Notes from my visit to a maker of welding cells. They sell from a catalogue to small fabrication shops, and want a six-axis collaborative robot arm of their own for welding and machine loading beside people. They plan on 800 a year.

What it must do:
- Carry 20 kg at a reach of 1854 mm, measured from the shoulder axis to the last axis with the arm straight. The load's centre may lie 100 mm beyond the tool face.
- Move that load at up to 2 m/s, and repeat a position within ±0.1 mm.
- Turn at least 150° each way at the base and at the wrist.
- Run two shifts a day, for 15 000 hours before a joint is overhauled.
- Hold its load when the power fails. A gripper must keep its supply through a stop.
- Meet IP54. Its own wiring must be out of reach of spatter and snags, but users will want to strap a torch hose along the arm.
- Weigh no more than 100 kg.

What it must fit:
- Their pedestal: a flat round top of 270 mm, six M10 bolts on a 210 mm circle, and two 8 mm pins opposite each other on that circle.
- Tools to ISO 9409-1-50-7-M6, with 24 V at 1.5 A and a few signals at the tool.
- Their control box: 48 V DC, about 600 W in typical work, more for seconds.

Their customers have no robot technician. One fitter with hand tools should be able to exchange a failed joint on site.

It sells in the middle of the market, so cost matters, but a sagging or short-lived arm would hurt them more.

They are a light-alloy casting and machining shop. They have no heat-treatment furnace, and their lathes can't bore deeper than 95 mm.

The designer's answer:

**1. The shoulder sets the scale**

The worst pose is full stretch with the wrist angled so that the load lies furthest out. With 138 mm between wrist axes and the load 120 + 100 mm along the last one, the lever is 1000 + 716 + √(138² + 220²) = 1976 mm.

- Payload at the shoulder: 20 × 9.81 × 1.976 = 388 N m. The arm's own weight brings this to an estimated 800 N m.
- Elbow: 191 N m of payload, about 300 in all. First wrist axis: 51, about 60 in all.
- 2 m/s at that lever is 58°/s.

**2. Three joint sizes, not one**

A single size would be simplest to stock. But the bearing, gear, motor and brake of a shoulder joint weigh 10.6 kg, against 1.6 kg for a wrist joint. Three large ones in the wrist would add 27 kg at 1.7 m or more, or 450 N m, which would take the shoulder to 1250 N m, past what it can hold all day. So there are two large joints (Ø192), one middle (Ø152) and three small (Ø120), built alike.

**3. Arms that pass each other**

The upper arm stands 222 mm beside the base axis. A forearm in its plane couldn't fold past it. A bend after the elbow steps the forearm back 194 mm, so it lies 28 mm from the base axis, and 42 mm stays free between two Ø152 sections.

Three wrist axes meeting in one point would simplify the control, but three in-line drives can't share one centre, and belts would add parts to service. I accept a 138 mm step between wrist axes.

**4. Gears without play, and what drives them**

A planetary gear with one arcminute of play would let the load move 1976 / 3438 = 0.57 mm. Strain-wave gears avoid that, and leave room for a hollow shaft. Motor torque × ratio × 0.7 efficiency gives the continuous figure:

| N m | J1, J2 | J3 | J4–J6 |
|---|---|---|---|
| Needed, about (J2, J3, J4) | 800 | 300 | 60 |
| Motor, continuous | 10 × 120 × 0.7 = 840 | 3.1 × 160 × 0.7 = 347 | 1.25 × 80 × 0.7 = 70 |
| Drive peak | 1260 | 600 | 140 |
| Gear: rated / average / peak | 688 / 1057 / 1404 | 382 / 586 / 841 | 82 / 113 / 178 |
| Brake × ratio | 1920 | 640 | 104 |

The shoulder's gear runs above its rated torque, though below its allowed average. That costs life: 10 000 h × (688/800)³ × 2000/1160 rpm ≈ 11 000 h at constant full load and 58°/s. The next gear size would enlarge the whole joint.

Each brake closes when power is lost. The shoulder's can load its gear past the 1404 N m repeated peak, so the gear's limit for rare shocks must be checked against 1920. Each joint has an encoder on the motor and an absolute one on the output. The output's 19 bits resolve 0.024 mm at 1976 mm.

**5. A drive that is a closed cartridge**

Output flange, crossed roller bearing, gear, motor and brake form one unit, greased and run in on the bench. A crossed roller bearing takes thrust, radial load and tilting in one row. The housing slips over the unit and is screwed on from the cap side.

Link screws go down ways in the cartridge's rim, outside the grease. So a joint comes off its link with only the cap removed, turned one step for the screws under the cap's lugs.

At the shoulder, twelve M6 link screws on Ø166 carry the brake's 1920 N m by friction at 1920 / (12 × 0.083 × 0.15) = 12.9 kN each. An M6 of class 12.9 has a proof load of 19.5 kN. On washers, the tightest housing ring would be the elbow's: its eleven M5 screws could be drawn to 6 kN and would hold 11 × 6000 × 0.15 × 0.064 = 634 N m: enough for the peak of 600, but not for the 640 that the brake can put on it. So a 3 mm steel ring, cut out for the link screws' ways and the cap's lugs, spreads the heads' load on the casting. The screws are drawn to 9 kN, and hold 950 N m. With the upper arm upright, J1 also twists the upper tube. The ten M6 at its far end hold 10 × 9000 × 0.15 × 0.052 = 702 N m by friction, and J1's peak is 1260, or 1920 on its brake: the share that reaches them must be worked out, and the ring strengthened if it is more.

**6. Gears wider than the shelf**

Each housing has an inner shelf that carries the drive. The wrist's Ø85 gear passes its Ø87 bore. The larger gears don't pass theirs, so there the shelf sits on a flange of the motor housing. The shoulder's shelf is 109 mm deep, beyond the lathes' 95 mm, so it is milled. The seats behind the shoulder's and the wrists' shelves, 106 mm or more below the cap's rim, must be milled too. The elbow's shelf, at 84.5 mm, and the seat behind it, at 78.5 mm from the cap's rim, are turned.

**7. Cast links**

Extruded pipe with welded flanges would lose its temper at the welds. One-piece A356 castings include flanges, taper and hose pads. The upper tube's waist is Ø137 with a 6 mm wall: even the brake's 1920 N m there gives 1 920 000 / 77 500 = 25 MPa. The forearm's is Ø112 with 4.4 mm: 640 N m gives 17 MPa. The sections are chosen for stiffness.

Housings, foot and bend are gravity die cast. Pressure die casting can't hold the sand cores for the hollow housings, and trapped gas would blister in T6. The long tubes are sand cast. All castings go out for T6 before machining.

**8. Cables through the middle**

The harness runs through bores of 26, 21 and 12 mm. Signal cables lie in flat coils where links are short, leaving at least 490 mm free to twist: 175° / 0.49 m = 357°/m, within the 360°/m of the chosen cable. A grommet at each drive board keeps the twist off the plugs.

A 48 V line separate from the motors' feeds logic and tool, so a gripper stays powered through a stop. Two stop channels each release the torque and close the brakes.

**9. Dirt out, heat out**

A lip seal closes each turning seam, an O-ring each cap, and set screws the unused hose threads. The sealed caps must also shed heat, so at shoulder and elbow an aluminium block leads it from the power transistors to the cover.

**10. Both ends**

The Ø240 foot has six pockets for the floor bolts, a pin hole and a slot. The tool flange contains the input/output board, a socket and a button, and comes off from outside by five screws under a flush adhesive ring.

**Making**

- Gravity die cast A356: foot, bend, six housings. Sand cast: both tubes.
- Turned 6061: gear cases, motor housings, brake plates, cap rings, tool ring and flange.
- Output flanges: nickel-plated 42CrMo4 at the shoulder, black-anodised 7075 elsewhere.
- Rotor shafts and cable tubes: 42CrMo4, with hardened and ground seal tracks.
- Laser cut: clamp rings, the elbow's steel ring, covers, face ring. Moulded TPE: two collars over the tubes' outer screws.
- Bought: gears, frameless motors, brakes, bearings, encoders, seals and screws.

**Assembly and service**

1. Bond stators and magnets, and fit the rotor bearings.
2. Build, grease, run in and calibrate each cartridge.
3. Screw it to its link. At J1 and J2 slide the housing over it; from J3 on, put link and drive into the housing that is already on the arm. At the elbow, lay the steel ring on the shelf, under the harness and the screw heads. Fit the board.
4. Work outward, threading and plugging the harness on the way: J1, J2, upper tube with the elbow housing, J3 with bend, forearm with the first wrist housing, wrists, tool flange.
5. Close the caps, set zero at the seam notches, and test the brakes under load.

**Check against the brief**

Not yet in the model that follows: the hard stops called for below. They hold up its release, as do the scanner's speed and the controller's limits until they are settled.

- 20 kg at 1854 mm: reach met, 1000 + 716 + 138. Continuous torque isn't shown at the shoulder: 840 N m is only 5 % above an estimated load, which must be worked out from the parts' weights; then to be tested, warm.
- 2 m/s: met at full stretch; 58°/s needed, 120°/s available. With the load less than 0.96 m from the shoulder axis, that joint alone no longer reaches it.
- ±0.1 mm: to be tested.
- 150° each way: met, 175°.
- 15 000 h: missed at constant full load, full stretch and 2 m/s. The shoulder's gear lasts 11 000 h, and the elbow's, if it makes that speed alone, 10 000 × (382/300)³ × 2000/3130 rpm ≈ 13 000 h. At a mean of 31°/s the shoulder's sum gives 20 000 h. So the controller holds the mean speed under full load to 42°/s at the shoulder, for 10 000 × (688/800)³ × 2000/840 ≈ 15 100 h, and to 100°/s at the elbow, which slows such work by up to 28 %. Whether that will do must be asked of the buyer. Both limits rest on the estimated loads with next to nothing to spare, so they must be set anew from measured ones. Seals and cables: to be tested.
- Holding without power: met, at 1.7 times the estimated load or more.
- Gripper supply through a stop: provided; to be tested.
- IP54: to be tested.
- Wiring inside, hose seats outside: met.
- 100 kg: met, about 85 kg.
- Pedestal and tool face: met; six 10.5 mm holes, a pin hole and a slot on 210 mm, seven M6 and a pin hole on 50 mm; the foot is 240 mm across, and its connector reaches 131 mm from the axis. The angle from pins to bolts, drawn as 30°, is for the buyer to confirm.
- 24 V at 1.5 A at the tool: provided; to be tested.
- 48 V: met. 600 W typical: to be tested; lifting at full stretch takes 800 × 1.01 / 0.7 = 1150 W.
- Joint exchange by one fitter: provided for; to be tested. The manual has the fitter hang the arm beyond the joint from a hand hoist before any link, housing or tube screw comes out.
- Working beside people: not met until the two dangers below are gone; then to be tested.
- Sag: not shown; the give of gears, bearings and tubes under load must be worked out.
- Mid-market cost, 800 a year: not costed; parts and shop hours have to be reckoned at that number.

Two dangers can't stay: the axis limits are in software, with no hard stops, and stopping a full load lowered at 2 m/s takes an estimated 0.3 m on the brake alone. J1 to J3 must get hard stops, at the cost of some of J1's spare 25°. Still to be worked out are a place for them, as the housings' noses are only 6 mm thick round the bearing, and a buffer that spares gears and castings: at full stretch and 2 m/s the shoulder's already has to take 240 kg m² × 1.01² / 2 = 122 J. The arm comes with a scanner that slows it before anyone comes within reach, to a speed still to be worked out from stopping distance and contact force.

design.py (build123d, millimetres) builds the pieces and their assembly, and ends with product, the parts list, where each made piece names the folder of its shop programs. Its other words: bodies: what moves as one, the first standing still; joins: how the copies of a body hold; joints: a tree, each at 0 in the pose drawn; couples: gears, screws, belts and cables; cables: drawn only; order: each copy with the way it comes from, and how far; show: about six seconds of the product at work; stands: false if it is held, hung or bolted down; mounted: what a wall, door or bench holds; carries: the load of its use; yearly: how many are made in a year; spec: the ratings, loads, sizes and flows of such a product; drives: what moves each axis; tools: tool points with their payload. Part 1 of 3:

FILE: design.py
"""Six-axis collaborative arm, 20 kg payload, 1854 mm reach."""
import functools
import math
from collections import defaultdict, namedtuple
from types import SimpleNamespace

from build123d import *


# ---------------------------------------------------------------- axes and pose
SHOULDER_HEIGHT, UPPER_ARM, FOREARM, WRIST_SIDE, TOOL_REACH = 215, 1000, 716, 166, 120
UPPER_ARM_RISE, FOREARM_RISE, WRIST_RISE = 139, 30, 51  # degrees above +x
WRIST_TURN = 86  # of the tool's axis away from +y
SWING, ELBOW_SWING = 175, 160  # each way
PAYLOAD = 20

# ---------------------------------------------------------------- fits and screws
SEAM = 0.5  # gap of a turning seam
EDGE = 0.5  # lead-in chamfer
RIM_BREAK = 0.4  # chamfer where a machined face meets a casting's skin
SLIP, PRESS, GLUE = 0.16, 0.04, 0.05  # on the diameter; SLIP is a spigot's play between two links
JOURNAL_PRESS, SEAT_PLAY = 0.02, 0.03  # a turning inner ring on its ground shaft; an H7 seat that centres a bearing or a gear
SOFT_PRESS = 0.3  # of rubber in a drilled hole
PILOT = 3  # length of the spigot between two links
STOCK = 1.5  # left on a casting where it is machined
BORING_DEPTH = 95  # of a bore that is turned
CAST_ROUND = 2  # in a casting's inside corners
# Screws are class 12.9 (M3: stainless), torqued and set with thread locker. Flanges between links, and all faces of a gear's grease chamber, get flange sealant
PITCH = {2: 0.4, 3: 0.5, 4: 0.7, 5: 0.8, 6: 1, 8: 1.25, 10: 1.5, 12: 1.75}
TAP_DRILL = {3: 2.5, 4: 3.3, 5: 4.2, 6: 5, 8: 6.8, 10: 8.5, 12: 10.2}
DRILL_POINT = 0.182  # of a 140 degree drill, in diameters
CLEAR = {3: 3.4, 4: 4.5, 5: 5.5, 6: 6.6, 8: 9, 10: 11, 12: 13.5}
HEAD = {3: 5.5, 4: 7, 5: 8.5, 6: 10, 8: 13, 10: 16, 12: 18}
KEY = {3: 2.5, 4: 3, 5: 4, 6: 5, 8: 6, 10: 8, 12: 10}
SINK = {3: 6, 4: 8, 5: 9.5, 6: 11, 8: 14}
# A screw that bears on a casting has a captive hardened washer (diameter, thickness), and is drawn to 4, 6 or 9 kN: 150 MPa on the casting at most
WASHER = {4: (8, 0.8), 5: (9, 1), 6: (11, 1.6)}

Screws = namedtuple("Screws", "m length circle angles washer", defaults=(False,))
Face = namedtuple("Face", "screws bore flange dowel clock", defaults=(None,))  # where two pieces are screwed together: pilot bore, thickness of the tapped flange, size and angle of the dowel
Holes = namedtuple("Holes", "name kind d circle angles z way depth through sink lower", defaults=(False, 0, 0))  # kind: drill, tap or ream; way: +1 or -1 along z; sink, lower: screw size of a counterbore, and its extra depth
Gear = namedtuple("Gear", "size rated average peak")  # N m: for its full life at 2000 rpm, largest average, repeated peak
Plug = namedtuple("Plug", "name pitch height")  # a keyed board connector: step between its pins, and their height over the board
Port = namedtuple("Port", "x y facing")  # the mouth of a connector on a board
Fitting = namedtuple("Fitting", "angle recess_d recess thread pitch nut")  # a panel part in the tool flange's wall; nut: across flats
Bridge = namedtuple("Bridge", "left top step row")  # three columns of two MOSFETs: the first one's middle, the upper edge, and the steps across and down
Profile = namedtuple("Profile", "start outside inside groove rounded edge", defaults=(None, None, EDGE))  # steps (diameter, up to z) from start; groove: (root diameter, from, to); rounded: (radius, z) of the rim's edge; edge: its chamfers


def evenly(count, start=0):
    return tuple(start + 360 * k / count for k in range(count))


def dowel_angle(face):
    return (face.clock or 180 + 180 / len(face.screws.angles),)


def clocked(face, angle):
    """The same screws and dowel, turned about the axis."""
    return face._replace(screws=face.screws._replace(angles=tuple(a + angle for a in face.screws.angles)), clock=dowel_angle(face)[0] + angle)


# ---------------------------------------------------------------- joints
# A joint's z runs from the housing's nose to its cap
# Its drive is a closed cartridge, which is built, greased, run in and calibrated alone. The link screws and a straight driver go down ways in its rim, outside the grease chamber.
# The ways go on through the housing's shelf: with only its cap off, and turned by one step for the screws under the cap's lugs, a whole joint comes off its link
SEAM_SEAL, TRACK_STEP = 4, 1  # a seam's lip seal is so wide, and its track so much smaller than the bearing
CAP_CORD = 1.5  # an O-ring, squeezed 20 % and fitted with silicone grease
BALL_BEARING_WIDTH, TUBE_BEARING_WIDTH, WAVE_WASHER = 7, 4, 1
TUBE_FLOAT = 0.3  # the cable tube slides in its bearing as it warms
EFFICIENCY = 0.7  # of a gear
BACK_EMF = 37.5  # each motor is wound for so many volts at its joint's full speed (crest, line to line)
SPLINE_SPIGOT, BOSS_RECESS, CLAMP_RING, PLATE_SPIGOT = 2, 2.5, 3.04, 2
CASE_SPIGOT, CASE_PLAY = 2.5, 0.4  # the gear case is centred by a spigot of the output bearing, and clears the housing
AIR_GAP, MAGNET_OVERHANG, BUSH_WALL, LEAD_SLOT = 0.6, 2, 0.5, 4.763
TAP_RELIEF = 4  # a neck over the motor housing's flange, where the spline screws' threads run out
RING_SEAT, RING_STEP, RING_WIDTH, RING_HUB, RING_GAP = 3, 2.5, 8, 3, 0.5  # the encoder's rings slip on up to a shoulder
SET_SCREW_M, SET_SCREW_LENGTH, SET_SCREW_ANGLES = 2, 3, (60, 180)  # two hold each ring
BOARD, BOARD_SCREW_HOLE, READER, READER_DROP = 1.6, 3.2, 1.6, 5
READER_ANGLES, READER_LEG, READER_FOOT, READER_PIN, READER_PIN_STEP = (157.5, 337.5), 8, 5, 3, 6  # the reader stands on two legs of its own, each with a pin
PILLAR_M, PILLAR_FLATS, PILLAR_THREAD = 3, 5.5, 6
SINK_TAPE, GAP_PAD, GAP_PAD_SQUEEZE = 0.25, 2.5, 0.57  # under and over a heat sink
CAP_SPIGOT, CAP_ROUND, CAP_LIP, COVER, COVER_GLUE = 4.5, 4, 4.7, 1.52, 0.2  # the cover is bonded with heat-conducting epoxy
CAP_RELIEF = 0.3  # under the cap's spigot, so that the cap seats on the housing's rim alone
CAP_SCREW_M, CAP_SCREW_LENGTH = 3, 16  # they lie inside the cap's O-ring, so each seals under its head
PRY_D, PRY_REACH, PRY_DEPTH = 9.525, 1.8, 1.2  # a notch for a blade under the cap's rim, on the side of the branch
LUG_WIDTH, LUG_DEPTH = 9, 19
MARK_D, MARK_DEPTH = 2.381, 2  # zero marks: at a joint's zero, one on each side of its seam stand in line
DIAGONALS = evenly(4, 45)
XT60, XT30, GH = Plug("XT60", 7.2, 4.2), Plug("XT30", 5, 2.6), Plug("GH", 1.25, 2.1)
LCC60, MR60, MR30 = Plug("LCC60", 9, 5.5), Plug("MR60", 6.5, 4.2), Plug("MR30", 3.5, 2.6)
SIGNAL_CABLE, TOOL_CABLE, THIN_WIRE, FLAT_CABLE, CABLE_BEND = 3, 3.5, 1, 1, 3.1  # bend radius in diameters
PLUS, MINUS, BUS, STOP, EARTH = range(5)
IN_BORE = ((-1, 0), (0, 0), (0.5, -0.9), (-0.5, -0.9), (1, 0))  # where those five lie in a joint's bore
SHOULDER_DOWEL, ELBOW_DOWEL, WRIST_DOWEL = 185, 180, 225  # a dowel clocks the drive in its housing
SHOULDER_GAPS = tuple(a for a in sorted(evenly(12, 5) + evenly(12, 25)) if a not in (5, SHOULDER_DOWEL, 355))  # two screws between two ways, but none where the harness passes
WRIST_GAPS = evenly(11, WRIST_DOWEL)  # between the ways: the dowel, eight screws, and two keepers that hold gear case to bearing until the housing is on

SHOULDER = SimpleNamespace(
    name="Shoulder", d=192, wall=6, nose=112, back=114, branch=110, blend=12, bore=180, shelf=11, shelf_gap=56, shelf_dowel=(5, SHOULDER_DOWEL), seam_seal_d=186,
    link=Face(Screws(6, 20, 166, evenly(12, 26)), 146, 14, 6), ways=evenly(12, 15), flange=15, flange_material="alloy steel 42CrMo4",
    bearing_bore=90, bearing_width=24, roller_circle=134, roller=12, bearing_grams=3100, bearing_screws=Screws(6, 30, 104, evenly(12)),
    gear=Gear(50, 688, 1057, 1404), ratio=120, peak=1260, speed=120, gear_grams=(1400, 600, 1200),
    spline_d=170, spline_width=22, spline_pilot=134, pitch_d=127, cup_length=35, boss_d=80, boss_bore=40, boss=8, wave_recess=8,
    cup_screws=Screws(12, 30, 60, evenly(8)), spline_screws=Screws(8, 55, 150, evenly(12, 2)), wave_screws=Screws(4, 20, 42, DIAGONALS),
    case_pilot=152, drive_flange=13, housing_screws=Screws(6, 25, 167, SHOULDER_GAPS, True), case_screws=Screws(6, 30, 164, evenly(12, 24)),
    motor_d=154, stator_d=140, stack=37, winding=7, rim=3, gap_d=108, rotor_bore=92, slots=24, poles=28, motor_torque=10, motor_grams=(1180, 640, 700),
    shaft_d=50, shaft_bore=34, ball_d=65, ball_grams=52, seal_d=72, seal_width=8, brake_seat=49, flats=45, ring_seat=42,
    plate=11.5, plate_screws=Screws(4, 20, 147, evenly(4, 30)), lead_circle=132, lead_hole=16,
    brake_d=124, brake=24, brake_torque=16, brake_grams=1750, brake_screws=Screws(4, 30, 112, evenly(3)), pillar=35, pillar_circle=142,
    tube_d=32, tube_bore=26, tube_seat=30, tube_bearing_d=37, tube_seal=4, board_d=156, bridge=Bridge(-36.5, -18, 11.2, 14),
    wire=4.6, lead=4.6, coil_depth=7.5, power_plug=XT60, motor_plug=LCC60,
    cap=9, cap_pilot=183, cap_bore=168, cap_circle=174, cover_d=160)
ELBOW = SimpleNamespace(
    name="Elbow", d=152, wall=5, nose=85, back=86, branch=96, blend=8, bore=140, shelf=8, shelf_gap=0, shelf_dowel=(5, ELBOW_DOWEL), seam_seal_d=146,
    link=Face(Screws(5, 16, 127, evenly(12)), 106, 14, 5), ways=evenly(12, 19), flange=11, flange_material="aluminium 7075-T6",
    bearing_bore=70, bearing_width=16, roller_circle=104, roller=7, bearing_grams=1250, bearing_screws=Screws(5, 20, 82, evenly(12)),
    gear=Gear(40, 382, 586, 841), ratio=160, peak=600, speed=120, gear_grams=(740, 340, 510),
    spline_d=135, spline_width=17, spline_pilot=108, pitch_d=101.6, cup_length=28.5, boss_d=64, boss_bore=32, boss=7, wave_recess=4,
    cup_screws=Screws(10, 25, 50, evenly(8)), spline_screws=Screws(6, 35, 120, evenly(12, 8)), wave_screws=Screws(3, 20, 34, DIAGONALS),
    case_pilot=114, drive_flange=12, housing_screws=Screws(5, 20, 128, evenly(12, ELBOW_DOWEL)[1:]), case_screws=Screws(5, 35, 128, evenly(12)),
    motor_d=108, stator_d=96, stack=21, winding=6, rim=2.5, gap_d=72, rotor_bore=60, slots=24, poles=28, motor_torque=3.1, motor_grams=(330, 215, 215),
    shaft_d=40, shaft_bore=28, ball_d=52, ball_grams=33, seal_d=52, seal_width=5, brake_seat=39, flats=37, ring_seat=36,
    plate=10.5, plate_screws=Screws(3, 16, 102, evenly(4, 30)), lead_circle=92, lead_hole=12,
    brake_d=88, brake=19, brake_torque=4, brake_grams=650, brake_screws=Screws(4, 25, 78, evenly(3)), pillar=30, pillar_circle=100,
    tube_d=26, tube_bore=21, tube_seat=25, tube_bearing_d=32, tube_seal=4, board_d=122, bridge=Bridge(-28, -15.5, 8, 7.3),
    wire=3.8, lead=3.1, power_plug=XT60, motor_plug=MR60,
    cap=8, cap_pilot=144, cap_bore=130, cap_circle=136, cover_d=125)
WRIST = SimpleNamespace(
    name="Wrist", d=120, wall=4, nose=72, back=68, branch=66, blend=5, bore=110, shelf=6, shelf_gap=0, shelf_dowel=(4, WRIST_DOWEL), seam_seal_d=115,
    link=Face(Screws(4, 12, 99, evenly(11, 8)), 76, 8.5, 4, 221), ways=evenly(11, 45), flange=9, flange_material="aluminium 7075-T6",
    bearing_bore=50, bearing_width=12, roller_circle=80, roller=5, bearing_grams=600, bearing_screws=Screws(4, 16, 62, evenly(8)),
    gear=Gear(25, 82, 113, 178), ratio=80, peak=140, speed=180, gear_grams=(210, 84, 126),
    spline_d=85, spline_width=10, spline_pilot=68, pitch_d=63.5, cup_length=22, boss_d=40, boss_bore=20, boss=5, wave_recess=3,
    cup_screws=Screws(6, 20, 30, evenly(8)), spline_screws=Screws(4, 35, 75, evenly(12)), wave_screws=Screws(3, 12, 24, DIAGONALS),
    case_pilot=86, drive_flange=6, housing_screws=Screws(4, 20, 99, WRIST_GAPS[1:3] + WRIST_GAPS[4:8] + WRIST_GAPS[9:], True), case_screws=Screws(4, 12, 99, WRIST_GAPS[3::5]),
    motor_d=85, stator_d=70, stack=18, winding=5, rim=2, gap_d=51, rotor_bore=40, slots=18, poles=20, motor_torque=1.25, motor_grams=(161, 110, 113),
    shaft_d=30, shaft_bore=18, ball_d=42, ball_grams=25, seal_d=42, seal_width=5, brake_seat=29, flats=26.5, ring_seat=25,
    plate=9.5, plate_screws=Screws(3, 12, 78, evenly(4, 30)), lead_circle=65, lead_hole=8,
    brake_d=60, brake=14, brake_torque=1.3, brake_grams=220, brake_screws=Screws(3, 20, 52, evenly(3)), pillar=25, pillar_circle=76,
    tube_d=16, tube_bore=12, tube_seat=15, tube_bearing_d=21, tube_seal=3, board_d=94, bridge=Bridge(-19.7, -10.8, 6.1, 7.3),
    wire=2.6, lead=1.6, coil_depth=10.5, power_plug=XT30, motor_plug=MR30,
    cap=7, cap_pilot=114, cap_bore=100, cap_circle=106, cover_d=97)
SIZES, COOLED = (SHOULDER, ELBOW, WRIST), (SHOULDER, ELBOW)  # the two larger bridges have a heat sink

SHOULDER.branch_face = SHOULDER.link
ELBOW.branch_face = Face(Screws(6, 25, 104, evenly(10), True), 88, 14, 5)
WRIST.branch_face = WRIST.link
FOREARM_FACE = WRIST.link._replace(screws=Screws(4, 16, 88, evenly(8, 22.5), True), clock=180)  # a second ring in the wrist's branch, which a driver reaches through the forearm's waist
SHOULDER.tube_wire, ELBOW.tube_wire, WRIST.tube_wire = SHOULDER.wire, WRIST.wire, WRIST.wire  # the elbow's bore feeds only the wrist

for j in SIZES:  # heights of the parts above the nose
    j.length = j.nose + j.back
    j.face_x = j.branch - SEAM
    j.branch_d = j.d - 0.5
    j.lug_z = j.length - CAP_SPIGOT - CAP_RELIEF
    j.shelf_bore = j.motor_d + 2
    j.track = j.bore - TRACK_STEP
    j.rated = round(min(j.motor_torque * j.ratio * EFFICIENCY, j.gear.average))  # all day: what the motor gives, or the gear allows
    j.journal = j.shaft_d + JOURNAL_PRESS
    j.amps = round(math.sqrt(3) * j.motor_torque * math.radians(j.speed * j.ratio) / (1.5 * BACK_EMF), 1)  # crest of the phase current
    j.peak_amps = round(j.amps * j.peak / (j.ratio * EFFICIENCY * j.motor_torque))
    j.bearing_z = j.flange - SEAM
    j.cup_z = j.bearing_z + j.bearing_width + 0.5
    j.case_z = j.bearing_z + j.bearing_width + 1
    j.spline_z = j.cup_z + j.cup_length
    j.motor_z = j.spline_z + j.spline_width
    j.wide_gear = j.spline_d > j.shelf_bore  # it doesn't pass the shelf, which then lies on a flange of the motor housing, not of the gear case
    j.screwed_down = j.spline_screws.circle - SINK[j.spline_screws.m] > j.motor_d  # the spline screws clear the motor, and go in from its side
    j.screwed_up = j.wide_gear and not j.screwed_down  # the spline covers the gear case, whose screws come up through output flange and bearing
    j.shelf_z = (j.motor_z if j.wide_gear else j.case_z) + j.drive_flange
    j.deep_shelf = j.shelf_z > BORING_DEPTH  # it is milled, and its lead-in is cast
    j.shelf_face = Face(j.housing_screws, j.shelf_bore, j.drive_flange, *j.shelf_dowel)
    j.shaft_z = j.motor_z - 0.3 - j.wave_recess
    j.seal_z = j.motor_z + SPLINE_SPIGOT + 0.5
    j.front_z = j.seal_z + j.seal_width + 1.5
    j.floor_z = j.front_z + BALL_BEARING_WIDTH
    j.stack_z = j.floor_z + 1 + j.winding
    j.plate_z = j.stack_z + j.stack + j.winding + 1
    j.brake_z = j.plate_z + j.plate
    j.board_z = j.brake_z + j.pillar
    j.reader_z = j.board_z - READER_DROP
    j.ring_z = j.brake_z + j.brake + RING_GAP
    j.shaft_end = j.ring_z + RING_SEAT
    j.tube_ring_seat, j.tube_end = j.tube_seat - 1, j.reader_z + READER + 1.5
    j.ring_screws = {"motor": (j.ring_seat, RING_WIDTH, j.ring_z + RING_SEAT / 2), "output": (j.tube_ring_seat, RING_HUB, j.reader_z + READER)}  # bore, wall and height
    j.tube_seal_z = j.shaft_end - TUBE_BEARING_WIDTH - j.tube_seal
    j.cover_z = j.length + j.cap - COVER - COVER_GLUE
    j.sink_z = j.board_z + BOARD + SINK_TAPE
    j.sink = round(j.cover_z - j.sink_z - GAP_PAD + GAP_PAD_SQUEEZE, 1)
    j.tube_z = j.cup_z - j.tube_seat * 0.6
    j.cap_screws = Screws(CAP_SCREW_M, CAP_SCREW_LENGTH, j.cap_circle, DIAGONALS)
    j.board_screws = Screws(3, 6, j.pillar_circle, DIAGONALS)
    j.reader_screws = Screws(3, 12, j.pillar_circle, READER_ANGLES)
    j.reader_pins = tuple(angle - math.degrees(2 * READER_PIN_STEP / j.pillar_circle) for angle in READER_ANGLES)
    j.board_hole = j.tube_bore + 4
    j.lay, j.lead_lay = 1.25 * j.wire + 0.25, j.lead + 0.3  # between wires that lie side by side
    j.riser = j.motor_d / 2 + j.wire + 1.5  # wires rise here, between motor and housing
    j.way_z = j.nose if j.shelf_gap else max(j.nose, j.shelf_z + j.shelf + 18)  # and leave by the branch here, through a gap in the shelf or over it
    j.plug_room = CABLE_BEND * j.wire + 10
    j.ports = {"tube power": Port(-j.lay / 2, j.plug_room + 3, 270), "tube bus": Port(j.lay + 2, -j.plug_room - 3, 90),
               "branch power": Port(j.riser - j.plug_room, -j.lay, 0), "branch bus": Port(j.riser - j.plug_room + 4, j.lay + j.plug_room - 4, 315),
               "motor": Port(j.plug_room - j.riser - 2, 0, 180), "brake": Port(j.plug_room - j.riser - 6, 2.4 * j.lead_lay + j.plug_room - 6, 225),
               "encoder": Port(0, 6 - j.board_d / 2, 270)}

# ---------------------------------------------------------------- links
SIDE = SHOULDER.branch + SHOULDER.nose  # upper arm beside the first axis
WRIST_STEP = WRIST.nose + WRIST.branch
STEP_BACK = SIDE + WRIST_STEP - WRIST_SIDE  # forearm beside the upper arm

FOOT_D, FOOT_RIM, FOOT_CONE = 240, 18, 88
FOOT_HEIGHT = SHOULDER_HEIGHT - SHOULDER.nose - SEAM
FOOT_BORE = 176  # open below, where the mounting plate closes it
FOOT_NECK_WALL, FOOT_HAUNCH = 13, 62  # from this height the wall thickens inward, so that it feeds the link flange as the casting freezes
FOOT_BOLT_CIRCLE, FOOT_BOLT_HOLE, FOOT_BOLTS = 210, 10.5, evenly(6, 30)  # six M10 floor bolts
POCKET_R, POCKET_FLOOR, POCKET_CIRCLE = 32, 24, 257
WASHER_ROOM_D, WASHER_ROOM = 22, 3  # an undercut at each pocket's floor takes an ISO 7089 M10 washer
FOOT_PIN, FOOT_PIN_DEPTH, FOOT_SLOT_END, FOOT_SLOT_ANGLE = 8, 12, 103, 120  # a slot at the rim, and a hole opposite it
FOOT_TURN = 120  # the inlet points this way, behind the arm
FOOT_MARK_ANGLE = -90 - FOOT_TURN
FOOT_CLOCK, TOOL_CLOCK = 19, -12  # of the output flanges of J1 and J6 on their links: at the joint's zero, the link screws lie under the ways
INLET_Z, INLET_SEAT, INLET_SEAT_D, INLET_THREAD, INLET_PITCH = 48, 103, 36, 25, 1.5  # M25 power and bus connector

BEND_RADIUS, BEND_ARM, BEND_WALL = 78, 82, 5
BEND_LEG = STEP_BACK - ELBOW.nose - SEAM
BEND_FACE = Face(Screws(5, 20, 135, evenly(12), True), 116, 13, 5)

PAD_LENGTH, PAD_WIDTH, PAD_HEIGHT, PAD_HOLE_STEP, PAD_THREAD = 76, 22, 1.5, 15, 4  # seats for hose holders
PAD_PLUG, PAD_PLUG_SUNK = 4, 1  # set screws with sealant shut the pads' threads until they are used
UPPER_TUBE = SimpleNamespace(
    name="Upper arm", length=UPPER_ARM - SHOULDER.face_x - ELBOW.face_x, root_d=152, waist_d=137, end_d=ELBOW.d - 0.5, flare=(55, 12), wall=6,
    near=SHOULDER.link._replace(screws=SHOULDER.link.screws._replace(length=25, washer=True)), far=ELBOW.branch_face, flange_d=186.5, flange=12, end_flange=12,
    far_turn=0, pads=(205, 560), collar_d=SHOULDER.d - 0.5, collar_band=21, collar=38)
FOREARM_TUBE = SimpleNamespace(
    name="Forearm", length=FOREARM - BEND_ARM - WRIST.face_x, root_d=121, waist_d=112, end_d=WRIST.d - 0.5, flare=(50, 8), wall=4.4,
    near=BEND_FACE, far=FOREARM_FACE, flange_d=146, flange=9, end_flange=9,
    far_turn=180, pads=(120, 395), collar_d=ELBOW.d, collar_band=17, collar=36)
FLARE_BLEND = 200  # radius between a tube's taper and its flare
COLLAR_GRIP, COLLAR_LIP, COLLAR_LIP_HEIGHT = 1, 1.2, 3  # the lip catches behind the flange and keeps the collar on

# Tool face: ISO 9409-1-50-7-M6
TOOL_BOSS_D, TOOL_BOSS, TOOL_RECESS_D, TOOL_RECESS, TOOL_CIRCLE, TOOL_HOLES = 63, 7, 31.5, 11, 50, evenly(8)
TOOL_LENGTH = TOOL_REACH - WRIST.nose - SEAM
TOOL_RING, TOOL_SPIGOT, TOOL_SPIGOT_D, TOOL_ROUND = 13, 2.5, 114, 2
TOOL_ROOM_D, TOOL_FLOOR = 90, 14
TOOL_SCREWS, TOOL_SCREW_LOWER = Screws(5, 30, 102, (45, 110.5, 176, 241.5, 307)), 3  # from the tool's side, between the link screws and clear of socket and button
FACE_RING_D, FACE_RING, FACE_RING_TAPE, FACE_RING_PLAY = 115, 0.76, 0.1, 0.3  # a self-adhesive ring lies flush over their heads
FACE_NOTCH_D, FACE_NOTCH_ANGLE = 5, 110  # a hook peels it off here, behind the boss
TOOL_JOINT = Face(TOOL_SCREWS, TOOL_SPIGOT_D, TOOL_RING - TOOL_SPIGOT - 0.3, 4, 143)  # a dowel clocks the flange on the ring
TOOL_BOARD_D, TOOL_BOARD_POST, TOOL_BOARD_SCREWS = 72, 3, Screws(3, 10, 40, evenly(4, 22.5))
SOCKET, BUTTON, PORT_Z = Fitting(270, 12.7, 5, 8, 1, 10), Fitting(0, 9.525, 2, 6, 0.75, 8), 27
PORT_PLAY, PORT_FLAT, PORT_CORNER = 0.2, 0.5, 2.4  # a flat on the thread and in its hole keeps each from turning
NUT, NUT_SEAT, NUT_ROOM, NUT_ROOM_CORNER = 2.5, 49, (11, 36, 9.5), 5  # a nut inside draws each onto its O-ring; the spanner's pocket: length, width, and depth under the axis
PORT_TAIL, PORT_BACK = 45, 42  # the threads of both end at this radius, and their leads start at that
TOOL_PORTS = {"bus": Port(-26, 8, 58), "socket": Port(0, -33, SOCKET.angle), "button": Port(33, 0, BUTTON.angle)}

UP = (Align.CENTER, Align.CENTER, Align.MIN)
DOWN = (Align.CENTER, Align.CENTER, Align.MAX)


# ================================================================ shared features
def spots(circle, angles, z=0):
    return [(circle / 2 * math.cos(math.radians(a)), circle / 2 * math.sin(math.radians(a)), z) for a in angles]


def contour(start, steps, side, edge=EDGE):
    """(radius, z) along stepped diameters, with a chamfer on each outer corner. side: 1 outside, -1 inside."""
    points, z0 = [], start
    for k, (d, z1) in enumerate(steps):
        for z, other, way in ((z0, k - 1, 1), (z1, k + 1, -1)):
            drop = side * (d - steps[other][0]) / 2 if 0 <= other < len(steps) else math.inf
            c = min(edge, round(0.4 * drop, 1), round(0.3 * (z1 - z0), 1))
            points += [(d / 2 - side * c, z), (d / 2, z + way * c)][::way] if c > 0 and d else [(d / 2, z)]
        z0 = z1
    return points


def section(points, rounded=(), blended=()):
    """A half section, to be revolved about z. rounded: those of its corners that get the foundry's radius; blended: those that get a flare's."""
    with BuildSketch(Plane.XZ) as sketch:
        with BuildLine():
            Polyline(*points, close=True)
        make_face()
        for corners, radius in ((rounded, CAST_ROUND), (blended, FLARE_BLEND)):
            for corner in corners:
                fillet(sketch.vertices().sort_by_distance(corner)[0], radius)
    return sketch.sketch


def stepped(start, steps):
    """The half section of a solid of sharp steps."""
    return section([(0, start), *contour(start, steps, 1, 0), (0, steps[-1][1])])


def rim_edge(profile, outside):
    """The index of the chamfer that a rounded edge replaces, and the corner there."""
    corner = (max(r for r, _ in outside), profile.rounded[1])
    return min(range(len(outside) - 1), key=lambda k: math.dist(outside[k], corner) + math.dist(outside[k + 1], corner)), corner


def turned(profile):
    """The half section of a turned piece."""
    outside = contour(profile.start, profile.outside, 1, profile.edge)
    if profile.rounded:
        k, corner = rim_edge(profile, outside)
        outside[k:k + 2] = [corner]
    with BuildSketch(Plane.XZ) as sketch:
        with BuildLine():
            Polyline(*outside, *contour(profile.start, profile.inside, -1, profile.edge)[::-1], close=True)
        make_face()
        if profile.rounded:
            fillet(sketch.vertices().sort_by_distance(corner)[0], profile.rounded[0])
        if profile.groove:
            root, low, high = profile.groove
            with Locations((root / 2, low)):
                Rectangle(10, high - low, align=Align.MIN, mode=Mode.SUBTRACT)
    return sketch.sketch


def annulus(outer, inner, z):
    with BuildSketch(Plane.XY.offset(z)) as sketch:
        Circle(outer / 2)
        Circle(inner / 2, mode=Mode.SUBTRACT)
    return sketch.sketch


def drill_depth(holes):
    return holes.depth + (0 if holes.through else {"drill": 0, "tap": 2 * PITCH.get(holes.d, 0), "ream": 1}[holes.kind])


def pilot_drill(holes):
    return {"drill": holes.d, "tap": TAP_DRILL.get(holes.d), "ream": holes.d - 0.2}[holes.kind]


def drill(patterns, frame=Location()):
    """Cuts rings of holes into the part that is being built."""
    for holes in patterns:
        align = UP if holes.way > 0 else DOWN
        with Locations([frame * Pos(p) for p in spots(holes.circle, holes.angles, holes.z)]):
            Cylinder(holes.d / 2, holes.depth, align=align, mode=Mode.SUBTRACT)
            if drill_depth(holes) > holes.depth:
                Cylinder(pilot_drill(holes) / 2, drill_depth(holes), align=align, mode=Mode.SUBTRACT)
            if holes.sink:
                Cylinder(SINK[holes.sink] / 2, sunk(holes.sink) + holes.lower, align=align, mode=Mode.SUBTRACT)


def sunk(m):
    return m + 0.5


def clearance(name, screws, z, way, depth, sink=False, lower=0):
    return Holes(name, "drill", CLEAR[screws.m], screws.circle, screws.angles, z, way, depth, True, screws.m if sink else 0, lower)


def ways(j, z, way, depth):
    """The link screws pass these, heads and all."""
    return Holes("ways of the link screws", "drill", SINK[j.link.screws.m], j.link.screws.circle, j.ways, z, way, depth, True)


def tapped(name, screws, z, way, grip=None, through=None):
    """Threads for screws that first pass through grip, or through a flange."""
    depth = through or math.ceil(2 * (screws.length - grip + 2 * PITCH[screws.m])) / 2
    return Holes(name, "tap", screws.m, screws.circle, screws.angles, z, way, depth, bool(through))


def dowel_hole(face, z, way, depth, fit):
    return Holes("dowel", "ream", face.dowel + fit, face.screws.circle, dowel_angle(face), z, way, depth, True)


def link_holes(face):
    """Threads and dowel hole of a link's face, which lies on z = 0 and looks up."""
    depth = face.flange + face.screws.m / 2 + 0.5
    return [holes._replace(through=False) for holes in (tapped("link screws", face.screws, 0, -1, through=depth), dowel_hole(face, 0, -1, depth, -0.02))]


def zero_mark(frame, radius, way):
    """Cuts a notch in the edge of the face on z = 0 of that frame, toward its x."""
    with Locations(frame * Pos(radius, 0, 0)):
        Cylinder(MARK_D / 2, MARK_DEPTH, align=UP if way > 0 else DOWN, mode=Mode.SUBTRACT)


def break_rim(frame, d):
    """Chamfers the outer edge of the face that lies on z = 0 of that frame and looks up."""
    r, run_out = d / 2, 0.2
    corner = section([(r - RIM_BREAK - run_out, run_out), (r + run_out, run_out), (r + run_out, -RIM_BREAK - run_out)])
    revolve(frame * corner, Axis(frame.position, frame.z_axis.direction), mode=Mode.SUBTRACT)


def link_bore(face):
    """The half section of the pilot bore in such a face."""
    r = face.bore / 2
    return section([(0, 1), (r + EDGE + 1, 1), (r, -EDGE), (r, -face.flange - 0.5), (0, -face.flange - 0.5)])


# ================================================================ housings
def branch_frame(j):
    return Location(Plane((j.face_x, 0, j.nose), x_dir=(0, 0, -1), z_dir=(1, 0, 0)))


@functools.cache
def housing_skin(size, stock=0):
    j = next(j for j in SIZES if j.name == size)
    with BuildPart() as skin:
        with Locations(Location((0, 0, -stock), (0, 0, 180))):
            Cylinder(j.d / 2, j.length + 2 * stock, align=UP)
        with BuildSketch(Plane.YZ.shift_origin((0, 0, j.nose))):
            Circle(j.branch_d / 2)
        extrude(amount=j.face_x + stock)
        fillet([e for e in skin.edges() if e.geom_type not in (GeomType.CIRCLE, GeomType.LINE)], j.blend)
    return skin.part


def housing_room(j, prints=1):
    """The hollow as cast: barrel and branch, with the shelf that carries the drive, the branch's flange and the cap's lugs."""
    face, inner, low, high = j.branch_face, j.d - 2 * j.wall, j.shelf_z - STOCK, j.shelf_z + j.shelf + STOCK
    with BuildPart() as room:
        with BuildSketch(Plane.YZ.shift_origin((0, 0, j.nose))):
            Circle(inner / 2 - 1)
        extrude(amount=j.face_x - face.flange)
        with Locations((0, 0, low)):
            Box(2 * j.d, j.d, high - low, align=UP, mode=Mode.SUBTRACT)
        fillet([e for flat in room.faces().filter_by(GeomType.PLANE) for e in flat.edges() if e.center().X > 1], CAST_ROUND)
        with Locations(branch_frame(j) * Pos(0, 0, prints)):
            Cylinder(face.bore / 2 - STOCK, face.flange + 0.5 + prints, align=DOWN)
        barrel = contour(-prints, [(j.bore - 2 * STOCK, low), (j.shelf_bore - 2 * STOCK, high), (inner, j.length + prints)], 1, 0)
        (r, _), lead_in = barrel[2], 2 * (STOCK + EDGE)
        mouth = [(r + lead_in, low), (r, low + lead_in)] if j.deep_shelf else [(r, low)]
        revolve(section([(0, -prints), *barrel[:2], *mouth, *barrel[3:], (0, j.length + prints)], rounded=(barrel[1], barrel[4])), Axis.Z)
        if j.shelf_gap:
            with Locations((j.face_x / 2, 0, (low + high) / 2)):
                Box(j.face_x - face.flange, j.shelf_gap, high - low + 3 * CAST_ROUND)
        with BuildSketch(Plane.XY.offset(j.length - LUG_DEPTH)):
            with PolarLocations(j.cap_circle / 2 + LUG_WIDTH, 4, DIAGONALS[0]):
                SlotCenterToCenter(2 * LUG_WIDTH, LUG_WIDTH)
        extrude(amount=LUG_DEPTH + prints, mode=Mode.SUBTRACT)
        at_wall = lambda e: all(abs(math.hypot(p.X, p.Y) - inner / 2) < 0.01 for p in (e @ 0, e @ 0.5, e @ 1))
        fillet([e for e in room.edges(Select.LAST) if at_wall(e) and j.length - LUG_DEPTH - 0.1 < e.center().Z < j.length], CAST_ROUND)
    return room.part


def nose_bore(j):
    """Seats of seam seal and bearing, the shelf's bore, and the seat of the screw heads behind it."""
    top = j.shelf_z + j.shelf
    return [*contour(0, [(j.seam_seal_d, SEAM_SEAL), (j.bore + SEAT_PLAY, j.shelf_z), (j.shelf_bore, top + 1)], -1)[:-2], (j.shelf_bore / 2, top), (j.bore / 2 - 0.5, top), (j.bore / 2 - 0.5, top + 5)]


def shelf_holes(j):
    keeper = j.case_screws
    heads = [] if j.wide_gear else [Holes("keeper heads", "drill", HEAD[keeper.m] + 0.5, keeper.circle, keeper.angles, j.shelf_z, 1, j.shelf, True)]
    clear = tuple(a for a in j.ways if abs(a % 90 - DIAGONALS[0]) > 10 and abs((a + 180) % 360 - 180) > 20 * bool(j.shelf_gap))  # of the cap's lugs and the gap
    passes = ways(j, j.shelf_z, 1, j.shelf)._replace(angles=clear)
    if passes.circle - passes.d < j.shelf_bore:  # they open into the bore, and are widened toward it so that no feather edge is left
        passes = passes._replace(d=passes.d + 1, circle=passes.circle - 1)
    return [clearance("drive screws", j.housing_screws, j.shelf_z, 1, j.shelf), dowel_hole(j.shelf_face, j.shelf_z, 1, j.shelf, 0.03), passes, *heads]


def branch_holes(j):
    return link_holes(j.branch_face) + (link_holes(FOREARM_FACE) if j is WRIST else [])


def pry_notch(j):
    return (j.d + PRY_D) / 2 - PRY_REACH, 0, j.length


def lug_holes(j):
    return [tapped("cap screws", j.cap_screws, j.lug_z, -1, grip=j.cap + CAP_SPIGOT + CAP_RELIEF - sunk(CAP_SCREW_M))]


def make_housing(j):
    with BuildPart() as housing:
        add(housing_skin(j.name))
        add(housing_room(j), mode=Mode.SUBTRACT)
        revolve(section([(0, 0), *nose_bore(j), (0, nose_bore(j)[-1][1])]), Axis.Z, mode=Mode.SUBTRACT)
        revolve(section([(0, j.lug_z), (j.cap_pilot / 2, j.lug_z), (j.cap_pilot / 2, j.length - EDGE), (j.cap_pilot / 2 + EDGE, j.length), (0, j.length)]), Axis.Z, mode=Mode.SUBTRACT)
        revolve(branch_frame(j) * link_bore(j.branch_face), Axis((0, 0, j.nose), (1, 0, 0)), mode=Mode.SUBTRACT)
        for frame, d in ((Rot(180, 0, 0), j.d), (Pos(0, 0, j.length), j.d), (branch_frame(j), j.branch_d)):
            break_rim(frame, d)
        drill(shelf_holes(j) + lug_holes(j))
        drill(branch_holes(j), branch_frame(j))
        zero_mark(Location(), -j.d / 2, 1)
        zero_mark(branch_frame(j), j.d / 2, -1)  # for the joint on its branch
        with Locations(pry_notch(j)):
            Cylinder(PRY_D / 2, PRY_DEPTH, align=DOWN, mode=Mode.SUBTRACT)
    return housing.part


def cap_ring_profile(j):
    low, top = j.length - CAP_SPIGOT, j.length + j.cap
    return Profile(low, [(j.cap_pilot - 0.1, j.length), (j.d, top)], [(j.cap_bore, top - CAP_LIP), (j.cover_d - 6, j.cover_z), (j.cover_d + 0.4, top)],
                   groove=(j.cap_pilot - 1.6 * CAP_CORD, low + 1.3, low + 3.3), rounded=(CAP_ROUND, top))


def cap_ring_holes(j):
    return [clearance("cap screws", j.cap_screws, j.length + j.cap, -1, j.cap + CAP_SPIGOT, sink=True)]


def make_cap_ring(j):
    with BuildPart() as ring:
        revolve(turned(cap_ring_profile(j)), Axis.Z)
        drill(cap_ring_holes(j))
    return ring.part


def make_cover(j):
    with BuildPart() as cover:
        Cylinder(j.cover_d / 2, COVER, align=UP)
    return cover.part


# ================================================================ made parts of a drive
def output_flange_profile(j):
    start, hub = -SEAM - PILOT, j.cup_z + BOSS_RECESS
    return Profile(start, [(j.link.bore - (SEAT_PLAY if j is WRIST else SLIP), -SEAM), (j.track, j.bearing_z), (j.bearing_bore - 0.02, hub)],
                   [(j.link.bore - 8, -SEAM), (j.tube_bore + 1, j.tube_z), (j.tube_seat - PRESS, j.cup_z), (j.boss_d + 0.02, hub)])


def output_flange_holes(j):
    s, turn = j.case_screws, j.link.screws.angles[0] - j.ways[0]
    access = Holes("ways of the gear case's screws", "drill", SINK[s.m], s.circle, tuple(a + turn for a in s.angles), j.bearing_z, -1, j.flange, True)
    return [clearance("link screws", j.link.screws, j.bearing_z, -1, j.flange, sink=True),
            dowel_hole(j.link, j.bearing_z, -1, j.flange, 0.03),
            tapped("bearing screws", j.bearing_screws, j.bearing_z, -1, through=j.flange),
            tapped("flexspline screws", j.cup_screws, j.cup_z, -1, grip=j.boss + CLAMP_RING), *[access] * j.screwed_up]


def make_output_flange(j):
    with BuildPart() as flange:
        revolve(turned(output_flange_profile(j)), Axis.Z)
        drill(output_flange_holes(j))
    return flange.part


def cable_tube_profile(j):
    """Press seat, body, the hardened and ground track of seal and bearing, and the seat of the encoder's ring."""
    return Profile(j.tube_z + 0.5, [(j.tube_seat, j.cup_z), (j.tube_d, j.tube_seal_z - TUBE_FLOAT), (j.tube_seat - SEAT_PLAY, j.shaft_end + RING_GAP), (j.tube_ring_seat - SEAT_PLAY, j.tube_end)],
                   [(j.tube_bore, j.tube_end)], edge=0.3)


def make_cable_tube(j):
    with BuildPart() as tube:
        revolve(turned(cable_tube_profile(j)), Axis.Z)
    return tube.part


def clamp_ring_sizes(j):
    return j.boss_d + 2, j.tube_d + 1


def make_clamp_ring(j):
    with BuildPart() as ring:
        extrude(annulus(*clamp_ring_sizes(j), 0), amount=CLAMP_RING)
        drill([clearance("flexspline screws", j.cup_screws, 0, 1, CLAMP_RING)])
    return ring.part


def make_shelf_ring(j):
    """It spreads the load of the drive screws' heads on the shelf, so that they can be drawn to 9 kN. Cuts in its rim pass the link screws and the cap's lugs."""
    _, _, passes, *_ = shelf_holes(j)
    with BuildPart() as ring:
        with BuildSketch():
            Circle(j.bore / 2 - 1)
            Circle(j.shelf_bore / 2, mode=Mode.SUBTRACT)
            for circle, width, angles in ((passes.circle, passes.d + 0.5, passes.angles), (j.cap_circle, LUG_WIDTH + 2, DIAGONALS)):
                for angle in angles:
                    with PolarLocations(circle / 2 + LUG_WIDTH, 1, angle):
                        SlotCenterToCenter(2 * LUG_WIDTH, width, mode=Mode.SUBTRACT)
        extrude(amount=CLAMP_RING)
        drill([clearance("drive screws", j.housing_screws, 0, 1, CLAMP_RING)])
    return ring.part


def gear_case_profile(j):
    outside = [(j.bore - CASE_PLAY, j.spline_z)] if j.wide_gear else [(j.bore - CASE_PLAY, j.shelf_z), (j.spline_d, j.spline_z)]
    return Profile(j.case_z, outside, [(j.case_pilot + 0.02, j.case_z + CASE_SPIGOT + 0.3), (j.spline_pilot + 0.02, j.spline_z)])


def spline_screw_z(j):
    """Where their heads bear: they come down through the motor housing's flange, or up through the gear case."""
    if j.screwed_down:
        return j.shelf_z - sunk(j.spline_screws.m)
    return j.shelf_z - 0.5 - j.spline_screws.length if j.screwed_up else gear_case_profile(j).inside[0][1] + sunk(j.spline_screws.m)


def gear_case_holes(j):
    height, floor = j.spline_z - j.case_z, gear_case_profile(j).inside[0][1]
    if j.screwed_down:
        return [clearance("bearing screws", j.case_screws, j.spline_z, -1, height, sink=True),
                tapped("spline screws", j.spline_screws, j.spline_z, -1, grip=spline_screw_z(j) - j.spline_z), ways(j, j.spline_z, -1, height)]
    if j.screwed_up:
        return [clearance("spline screws", j.spline_screws, j.case_z, 1, height, sink=True, lower=spline_screw_z(j) - j.case_z - sunk(j.spline_screws.m)),
                tapped("bearing screws", j.case_screws, j.case_z, 1, grip=j.bearing_width - sunk(j.case_screws.m)), ways(j, j.case_z, 1, height)]
    return [clearance("spline screws", j.spline_screws, floor, 1, j.spline_z - floor, sink=True),
            clearance("drive screws", j.housing_screws, j.case_z, 1, j.drive_flange), ways(j, j.case_z, 1, j.drive_flange),
            clearance("keeper screws", j.case_screws, j.case_z, 1, j.drive_flange), dowel_hole(j.shelf_face, j.case_z, 1, j.drive_flange, -0.02)]


def make_gear_case(j):
    with BuildPart() as case:
        revolve(turned(gear_case_profile(j)), Axis.Z)
        drill(gear_case_holes(j))
    return case.part


def motor_housing_profile(j):
    end = j.plate_z + PLATE_SPIGOT
    flange = [(j.bore - CASE_PLAY, j.shelf_z)] if j.wide_gear else []
    neck = (j.spline_screws.circle - CLEAR[j.spline_screws.m], j.shelf_z, j.shelf_z + TAP_RELIEF) if j.screwed_up else None
    return Profile(j.motor_z, [*flange, (j.motor_d, end)],
                   [(j.spline_pilot + 0.02, j.seal_z), (j.seal_d, j.seal_z + j.seal_width), (j.ball_d - 3, j.front_z), (j.ball_d + SEAT_PLAY, j.floor_z),
                    (j.stator_d - 2 * j.rim + 2, j.stack_z), (j.stator_d + GLUE, end)], groove=neck)


def motor_housing_holes(j):
    plate = tapped("plate screws", j.plate_screws, j.plate_z + PLATE_SPIGOT, -1, grip=j.plate - PLATE_SPIGOT)
    if j.wide_gear:
        spline = tapped("spline screws", j.spline_screws, j.motor_z, 1, through=j.drive_flange) if j.screwed_up else clearance("spline screws", j.spline_screws, j.shelf_z, -1, j.drive_flange, sink=True)
        return [plate, spline, ways(j, j.motor_z, 1, j.drive_flange),
                tapped("drive screws", j.housing_screws, j.motor_z, 1, through=j.drive_flange), dowel_hole(j.shelf_face, j.motor_z, 1, j.drive_flange, -0.02)]
    return [plate, tapped("spline screws", j.spline_screws, j.motor_z, 1, grip=j.motor_z - spline_screw_z(j))]


def make_motor_housing(j):
    with BuildPart() as housing:
        revolve(turned(motor_housing_profile(j)), Axis.Z)
        drill(motor_housing_holes(j))
    return housing.part


def rotor_shaft_profile(j):
    collar, rear = j.shaft_d + 3.5, j.plate_z + BALL_BEARING_WIDTH
    return Profile(j.shaft_z, [(j.journal, j.floor_z), (collar, j.floor_z + 1.5), (j.rotor_bore + 4, j.stack_z - MAGNET_OVERHANG),
                               (j.rotor_bore - GLUE, j.stack_z + j.stack + MAGNET_OVERHANG), (collar, j.plate_z), (j.journal, rear + 1),
                               (j.brake_seat + PRESS, j.ring_z), (j.ring_seat - SEAT_PLAY, j.shaft_end)],
                   [(j.shaft_bore, j.tube_seal_z), (j.tube_bearing_d + SEAT_PLAY, j.shaft_end)])


def rotor_shaft_holes(j):
    return [tapped("wave generator screws", j.wave_screws, j.shaft_z, 1, grip=j.shaft_z - j.spline_z - 0.3)]


def make_rotor_shaft(j):
    with BuildPart() as shaft:
        revolve(turned(rotor_shaft_profile(j)), Axis.Z)
        drill(rotor_shaft_holes(j))
        with BuildSketch(Plane.XY.offset(j.brake_z + 1)):  # two flats drive the brake's hub
            with Locations((0, j.flats / 2 + 5), (0, -j.flats / 2 - 5)):
                Rectangle(j.shaft_d, 10)
        extrude(amount=j.shaft_end - j.brake_z, mode=Mode.SUBTRACT)
    return shaft.part


def brake_plate_profile(j):
    return Profile(j.plate_z, [(j.stator_d + GLUE - SEAT_PLAY, j.plate_z + PLATE_SPIGOT), (j.motor_d, j.brake_z)],
                   [(j.ball_d + SEAT_PLAY, j.plate_z + BALL_BEARING_WIDTH + WAVE_WASHER), (j.ball_d - 6, j.brake_z)])


def brake_plate_holes(j):
    return [clearance("plate screws", j.plate_screws, j.brake_z, -1, j.plate - PLATE_SPIGOT),
            tapped("brake screws", j.brake_screws, j.brake_z, -1, through=j.plate),
            tapped("pillars", j.board_screws, j.brake_z, -1, through=j.plate),
            tapped("reader screws", j.reader_screws, j.brake_z, -1, through=j.plate),
            Holes("reader pins", "ream", READER_PIN + 0.02, j.pillar_circle, j.reader_pins, j.brake_z, -1, j.plate, True),
            Holes("motor leads", "drill", j.lead_hole, j.lead_circle, (180,), j.brake_z, -1, j.plate, True)]


def make_brake_plate(j):
    with BuildPart() as plate:
        revolve(turned(brake_plate_profile(j)), Axis.Z)
        drill(brake_plate_holes(j))
        with Locations((-j.motor_d / 2, 0, j.plate_z)):  # the motor's leads are laid in from the rim, with their plug on
            Box(j.motor_d - j.lead_circle, LEAD_SLOT, j.plate, align=UP, mode=Mode.SUBTRACT)
    return plate.part


def sink_place(j):
    """Over the middle of the bridge, whose MOSFETs lie under the board on fields of vias."""
    return j.bridge.left + j.bridge.step, j.bridge.top - j.bridge.row


def sink_sizes(j):
    return round(3 * j.bridge.step), round(2 * j.bridge.row)


def make_sink_layer(j, thickness):
    """The heat sink, the tape under it or the pad on it: they lead the bridge's heat to the cover."""
    with BuildPart() as layer:
        Box(*sink_sizes(j), thickness, align=UP)
    return layer.part


def board_notches(j):
    """(x of the middle, radius): the harness passes the board's edge at the branch, the motor's leads opposite."""
    return [(j.board_d / 2, 2 * j.wire + 5), (-j.board_d / 2, 2 * j.wire + 5)]


def make_drive_board(j):
    with BuildPart() as board:
        with BuildSketch():
            Circle(j.board_d / 2)
            Circle(j.board_hole / 2, mode=Mode.SUBTRACT)
            for x, radius in board_notches(j):
                with Locations((x, 0)):
                    Circle(radius, mode=Mode.SUBTRACT)
            with Locations(spots(j.pillar_circle, DIAGONALS)):
                Circle(BOARD_SCREW_HOLE / 2, mode=Mode.SUBTRACT)
        extrude(amount=BOARD)
    return board.part


# ================================================================ foot, bend, tubes, collars
def foot_frame():
    return Pos(0, 0, FOOT_HEIGHT)


def foot_outside():
    return [(FOOT_D / 2 - 1, 0), (FOOT_D / 2, 1), (FOOT_D / 2, FOOT_RIM), (SHOULDER.d / 2, FOOT_CONE), (SHOULDER.d / 2, FOOT_HEIGHT - EDGE), (SHOULDER.d / 2 - EDGE, FOOT_HEIGHT)]


def foot_inside(stock=0):
    roof = FOOT_HEIGHT - SHOULDER.link.flange
    return [(SHOULDER.link.bore / 2 - STOCK, FOOT_HEIGHT + stock), (SHOULDER.link.bore / 2 - STOCK + 0.5, roof), (SHOULDER.d / 2 - FOOT_NECK_WALL, roof), (FOOT_BORE / 2, FOOT_HAUNCH), (FOOT_BORE / 2 + 2, 0)]


def foot_holes():
    return [Holes("floor bolts", "drill", FOOT_BOLT_HOLE, FOOT_BOLT_CIRCLE, FOOT_BOLTS, 0, 1, POCKET_FLOOR, True),
            Holes("floor pin", "ream", FOOT_PIN + 0.02, FOOT_BOLT_CIRCLE, (FOOT_SLOT_ANGLE + 180,), 0, 1, FOOT_PIN_DEPTH)]


def foot_link_holes():
    return link_holes(clocked(SHOULDER.link, FOOT_CLOCK))

def make_foot():
    with BuildPart() as foot:
        revolve(section(foot_outside() + foot_inside(), rounded=foot_inside()[2:3]), Axis.Z)
        revolve(foot_frame() * link_bore(SHOULDER.link), Axis.Z, mode=Mode.SUBTRACT)
        with Locations(spots(POCKET_CIRCLE, FOOT_BOLTS, POCKET_FLOOR)):
            Cylinder(POCKET_R, FOOT_HEIGHT, align=UP, mode=Mode.SUBTRACT)
        with Locations(spots(FOOT_BOLT_CIRCLE, FOOT_BOLTS, POCKET_FLOOR)):
            Cylinder(WASHER_ROOM_D / 2, WASHER_ROOM, align=UP, mode=Mode.SUBTRACT)
        drill(foot_holes())
        drill(foot_link_holes(), foot_frame())
        for holes in foot_link_holes():  # they end in the haunch, with the drill's point
            with Locations(spots(holes.circle, holes.angles, FOOT_HEIGHT - drill_depth(holes))):
                Cone(0, pilot_drill(holes) / 2, DRILL_POINT * pilot_drill(holes), align=DOWN, mode=Mode.SUBTRACT)
        with BuildSketch():
            with PolarLocations(FOOT_SLOT_END + 12, 1, FOOT_SLOT_ANGLE):
                SlotCenterToCenter(24, FOOT_PIN + 0.02)
        extrude(amount=FOOT_PIN_DEPTH, mode=Mode.SUBTRACT)
        with Locations(Location((INLET_SEAT, 0, INLET_Z), (0, 90, 0))):
            Cylinder(INLET_SEAT_D / 2, 20, align=UP, mode=Mode.SUBTRACT)
            Cylinder(INLET_THREAD / 2, 20, align=DOWN, mode=Mode.SUBTRACT)
        zero_mark(foot_frame() * Rot(0, 0, FOOT_MARK_ANGLE), SHOULDER.d / 2, -1)
    return foot.part


def bend_frames():
    """Its face toward the elbow joint, and its face toward the forearm. The two axes cross at the origin."""
    return Pos(0, 0, BEND_LEG), Location(Plane((BEND_ARM, 0, 0), x_dir=(0, 0, -1), z_dir=(1, 0, 0)))


def bend_body(d, leg, arm):
    with BuildPart() as body:
        with BuildSketch(Plane.XY.offset(BEND_RADIUS)) as start:
            Circle(d / 2)
        revolve(start.sketch, Axis((BEND_RADIUS, 0, BEND_RADIUS), (0, -1, 0)), 90)
        extrude(start.sketch, amount=leg - BEND_RADIUS)
        with BuildSketch(Plane.YZ.offset(BEND_RADIUS)) as end:
            Circle(d / 2)
        extrude(end.sketch, amount=arm - BEND_RADIUS)
    return body.part


def bend_room(prints=1):
    with BuildPart() as room:
        add(bend_body(ELBOW.d - 2 * BEND_WALL, BEND_LEG, BEND_ARM))
        for frame, face in zip(bend_frames(), (ELBOW.link, BEND_FACE)):
            with Locations(frame):
                Cylinder(ELBOW.d / 2, face.flange, align=DOWN, mode=Mode.SUBTRACT)
        fillet([e for flat in room.faces().filter_by(GeomType.PLANE) for e in flat.edges()], CAST_ROUND)
        for frame, face in zip(bend_frames(), (ELBOW.link, BEND_FACE)):
            with Locations(frame * Pos(0, 0, prints)):
                Cylinder(face.bore / 2 - STOCK, face.flange + prints, align=DOWN)
    return room.part


def make_bend():
    with BuildPart() as bend:
        add(bend_body(ELBOW.d, BEND_LEG, BEND_ARM))
        add(bend_room(), mode=Mode.SUBTRACT)
        for frame, face in zip(bend_frames(), (ELBOW.link, BEND_FACE)):
            revolve(frame * link_bore(face), Axis(frame.position, frame.z_axis.direction), mode=Mode.SUBTRACT)
            break_rim(frame, ELBOW.d)
            drill(link_holes(face), frame)
        zero_mark(bend_frames()[0], ELBOW.d / 2, -1)
    return bend.part


def tube_radius(t, z):
    """Outside, on the long taper."""
    root, waist = t.collar, t.length - t.flare[0]
    return (t.root_d + (t.waist_d - t.root_d) * (z - root) / (waist - root)) / 2


def tube_skin(t):
    return [(t.root_d / 2, t.collar), (t.waist_d / 2, t.length - t.flare[0]), (t.end_d / 2, t.length - t.flare[1])]


def tube_room(t):
    """As cast, from the near end to the far flange."""
    return [(r - t.wall, z) for r, z in tube_skin(t)[:2]] + [(t.end_d / 2 - t.wall - 1.5, t.length - t.end_flange - 6)]


def tube_near_end(t):
    """Outside, as turned: spigot and flange."""
    return contour(-PILOT, [(t.near.bore - SLIP, 0), (t.flange_d - 2 * COLLAR_LIP, COLLAR_LIP_HEIGHT), (t.flange_d, t.flange), (t.root_d + 1, t.flange + 6)], 1)[:-2]


def tube_far_end(t):
    return contour(t.length - 10, [(t.end_d, t.length), (t.far.bore - SLIP, t.length + PILOT)], 1)[2:]


def tube_head_seat(t):
    """Inside: radius and height of the cored seat for the far screws' heads, which a back spot-facer just cleans up. A long driver with a screw holder reaches them, 3.5 or more clear of the waist."""
    return (t.far.screws.circle + WASHER[t.far.screws.m][0]) / 2 + 1, t.length - t.end_flange


def tube_bores(t):
    """Radius through the near and the far spigot, as cast."""
    return t.near.bore / 2 - 5, t.far.bore / 2 - 4


def tube_holes(t):
    flip = lambda holes: holes._replace(angles=tuple(t.far_turn - a for a in holes.angles))
    return [clearance("flange screws", t.near.screws, 0, 1, t.flange), dowel_hole(t.near, 0, 1, t.flange, 0.03),
            flip(clearance("inner screws", t.far.screws, t.length, -1, t.end_flange)), flip(dowel_hole(t.far, t.length, -1, t.end_flange, 0.03))]


def pad_frames(t):
    """On top of each pad, with x along the tube."""
    lean = math.degrees(math.atan(tube_radius(t, 0) - tube_radius(t, 1)))
    return [Location(Plane((0, tube_radius(t, z) + PAD_HEIGHT, z), x_dir=(0, 0, 1), z_dir=(0, 1, 0))) * Rot(0, lean, 0) for z in t.pads]


def tube_pad():
    with BuildPart() as pad:
        with BuildSketch():
            SlotOverall(PAD_LENGTH, PAD_WIDTH)
        extrude(amount=-4, taper=-45)
    return pad.part


def make_tube(t):
    seat_r, seat_z = tube_head_seat(t)
    near_r, far_r = tube_bores(t)
    room = tube_room(t)
    with BuildPart() as tube:
        outside = [*tube_near_end(t), (t.root_d / 2 + 0.5, t.flange + 6), (t.root_d / 2, t.flange + 6), *tube_skin(t), *tube_far_end(t)]
        inside = [(near_r, -PILOT), (near_r, t.flange), *room, (seat_r, seat_z), (far_r, seat_z), (far_r, t.length + PILOT)]
        revolve(section(outside + inside[::-1], rounded=(room[-1], (seat_r, seat_z)), blended=tube_skin(t)[1:2]), Axis.Z)
        with Locations(pad_frames(t)):
            add(tube_pad())
            with GridLocations(PAD_HOLE_STEP, 0, 3, 1):
                Cylinder(PAD_THREAD / 2, t.wall + PAD_HEIGHT + 2, align=DOWN, mode=Mode.SUBTRACT)
        drill(tube_holes(t))
    return tube.part


def collar_section(t):
    """A band that grips the flange, and a cone over the screw heads."""
    r, top = t.collar_d / 2, t.root_d / 2 + 0.8
    grip, lip = (t.flange_d - COLLAR_GRIP) / 2, t.flange_d / 2 - COLLAR_LIP
    return [(lip + 0.5, 0), (r, 0), (r - 0.4, t.collar_band), (top + 3, t.collar), (top, t.collar), (top + 0.1, t.collar - 1), (grip - 0.1, t.collar_band - 0.6),
            (grip + 0.1, COLLAR_LIP_HEIGHT + 0.2), (lip, COLLAR_LIP_HEIGHT - 0.6), (lip + 0.05, 0.5)]


def make_collar(t):
    with BuildPart() as collar:
        revolve(section(collar_section(t)), Axis.Z)
    return collar.part


# ================================================================ tool end: z = 0 is the face on the last joint, and the tool lies below it
def tool_ring_profile():
    return Profile(-TOOL_RING, [(WRIST.d, 0)], [(TOOL_SPIGOT_D, -TOOL_JOINT.flange), (WRIST.link.bore, 0)])


def tool_ring_holes():
    plate, link = TOOL_JOINT.flange, clocked(WRIST.link, TOOL_CLOCK)
    return [tapped("link screws", link.screws, 0, -1, through=plate), dowel_hole(link, 0, -1, plate, -0.02),
            tapped("tool flange screws", TOOL_SCREWS, 0, -1, through=plate), dowel_hole(TOOL_JOINT, 0, -1, plate, 0.03)]


def make_tool_ring():
    with BuildPart() as ring:
        revolve(turned(tool_ring_profile()), Axis.Z)
        drill(tool_ring_holes())
        zero_mark(Location(), WRIST.d / 2, -1)
    return ring.part


def tool_flange_profile():
    top = -TOOL_JOINT.flange
    return Profile(-TOOL_LENGTH, [(TOOL_BOSS_D - 0.02, TOOL_BOSS - TOOL_LENGTH), (WRIST.d, -TOOL_RING - 0.1), (TOOL_SPIGOT_D - SEAT_PLAY, top)],
                   [(TOOL_RECESS_D, TOOL_RECESS - TOOL_LENGTH), (0, TOOL_FLOOR - TOOL_LENGTH), (TOOL_ROOM_D, top)], rounded=(TOOL_ROUND, TOOL_BOSS - TOOL_LENGTH))


def face_recess():
    """Outer and inner diameter, and the height of its floor."""
    return FACE_RING_D + FACE_RING_PLAY, TOOL_BOSS_D + FACE_RING_PLAY, TOOL_BOSS - TOOL_LENGTH + FACE_RING + FACE_RING_TAPE


def tool_flange_holes():
    top, floor = -TOOL_JOINT.flange, face_recess()[2]
    return [Holes("tool screws", "tap", 6, TOOL_CIRCLE, TOOL_HOLES[1:], -TOOL_LENGTH, 1, 8),
            Holes("tool pin", "ream", 6, TOOL_CIRCLE, TOOL_HOLES[:1], -TOOL_LENGTH, 1, 7),
            clearance("ring screws", TOOL_SCREWS, floor, 1, top - floor, sink=True, lower=TOOL_SCREW_LOWER), dowel_hole(TOOL_JOINT, top, -1, 7, -0.02)._replace(through=False),
            tapped("board screws", TOOL_BOARD_SCREWS, TOOL_FLOOR - TOOL_LENGTH, -1, grip=BOARD + TOOL_BOARD_POST)]


def port_frame(fitting, radius):
    """On its axis, with z outward and x toward the tool."""
    return Rot(0, 0, fitting.angle) * Location((radius, 0, -PORT_Z), (0, 90, 0))


def port_seat(fitting):
    return WRIST.d / 2 - fitting.recess


def port_hole(fitting):
    """Its radius, and how far its flat lies from the axis."""
    return (fitting.thread + PORT_PLAY) / 2, fitting.thread / 2 - PORT_FLAT + PORT_PLAY
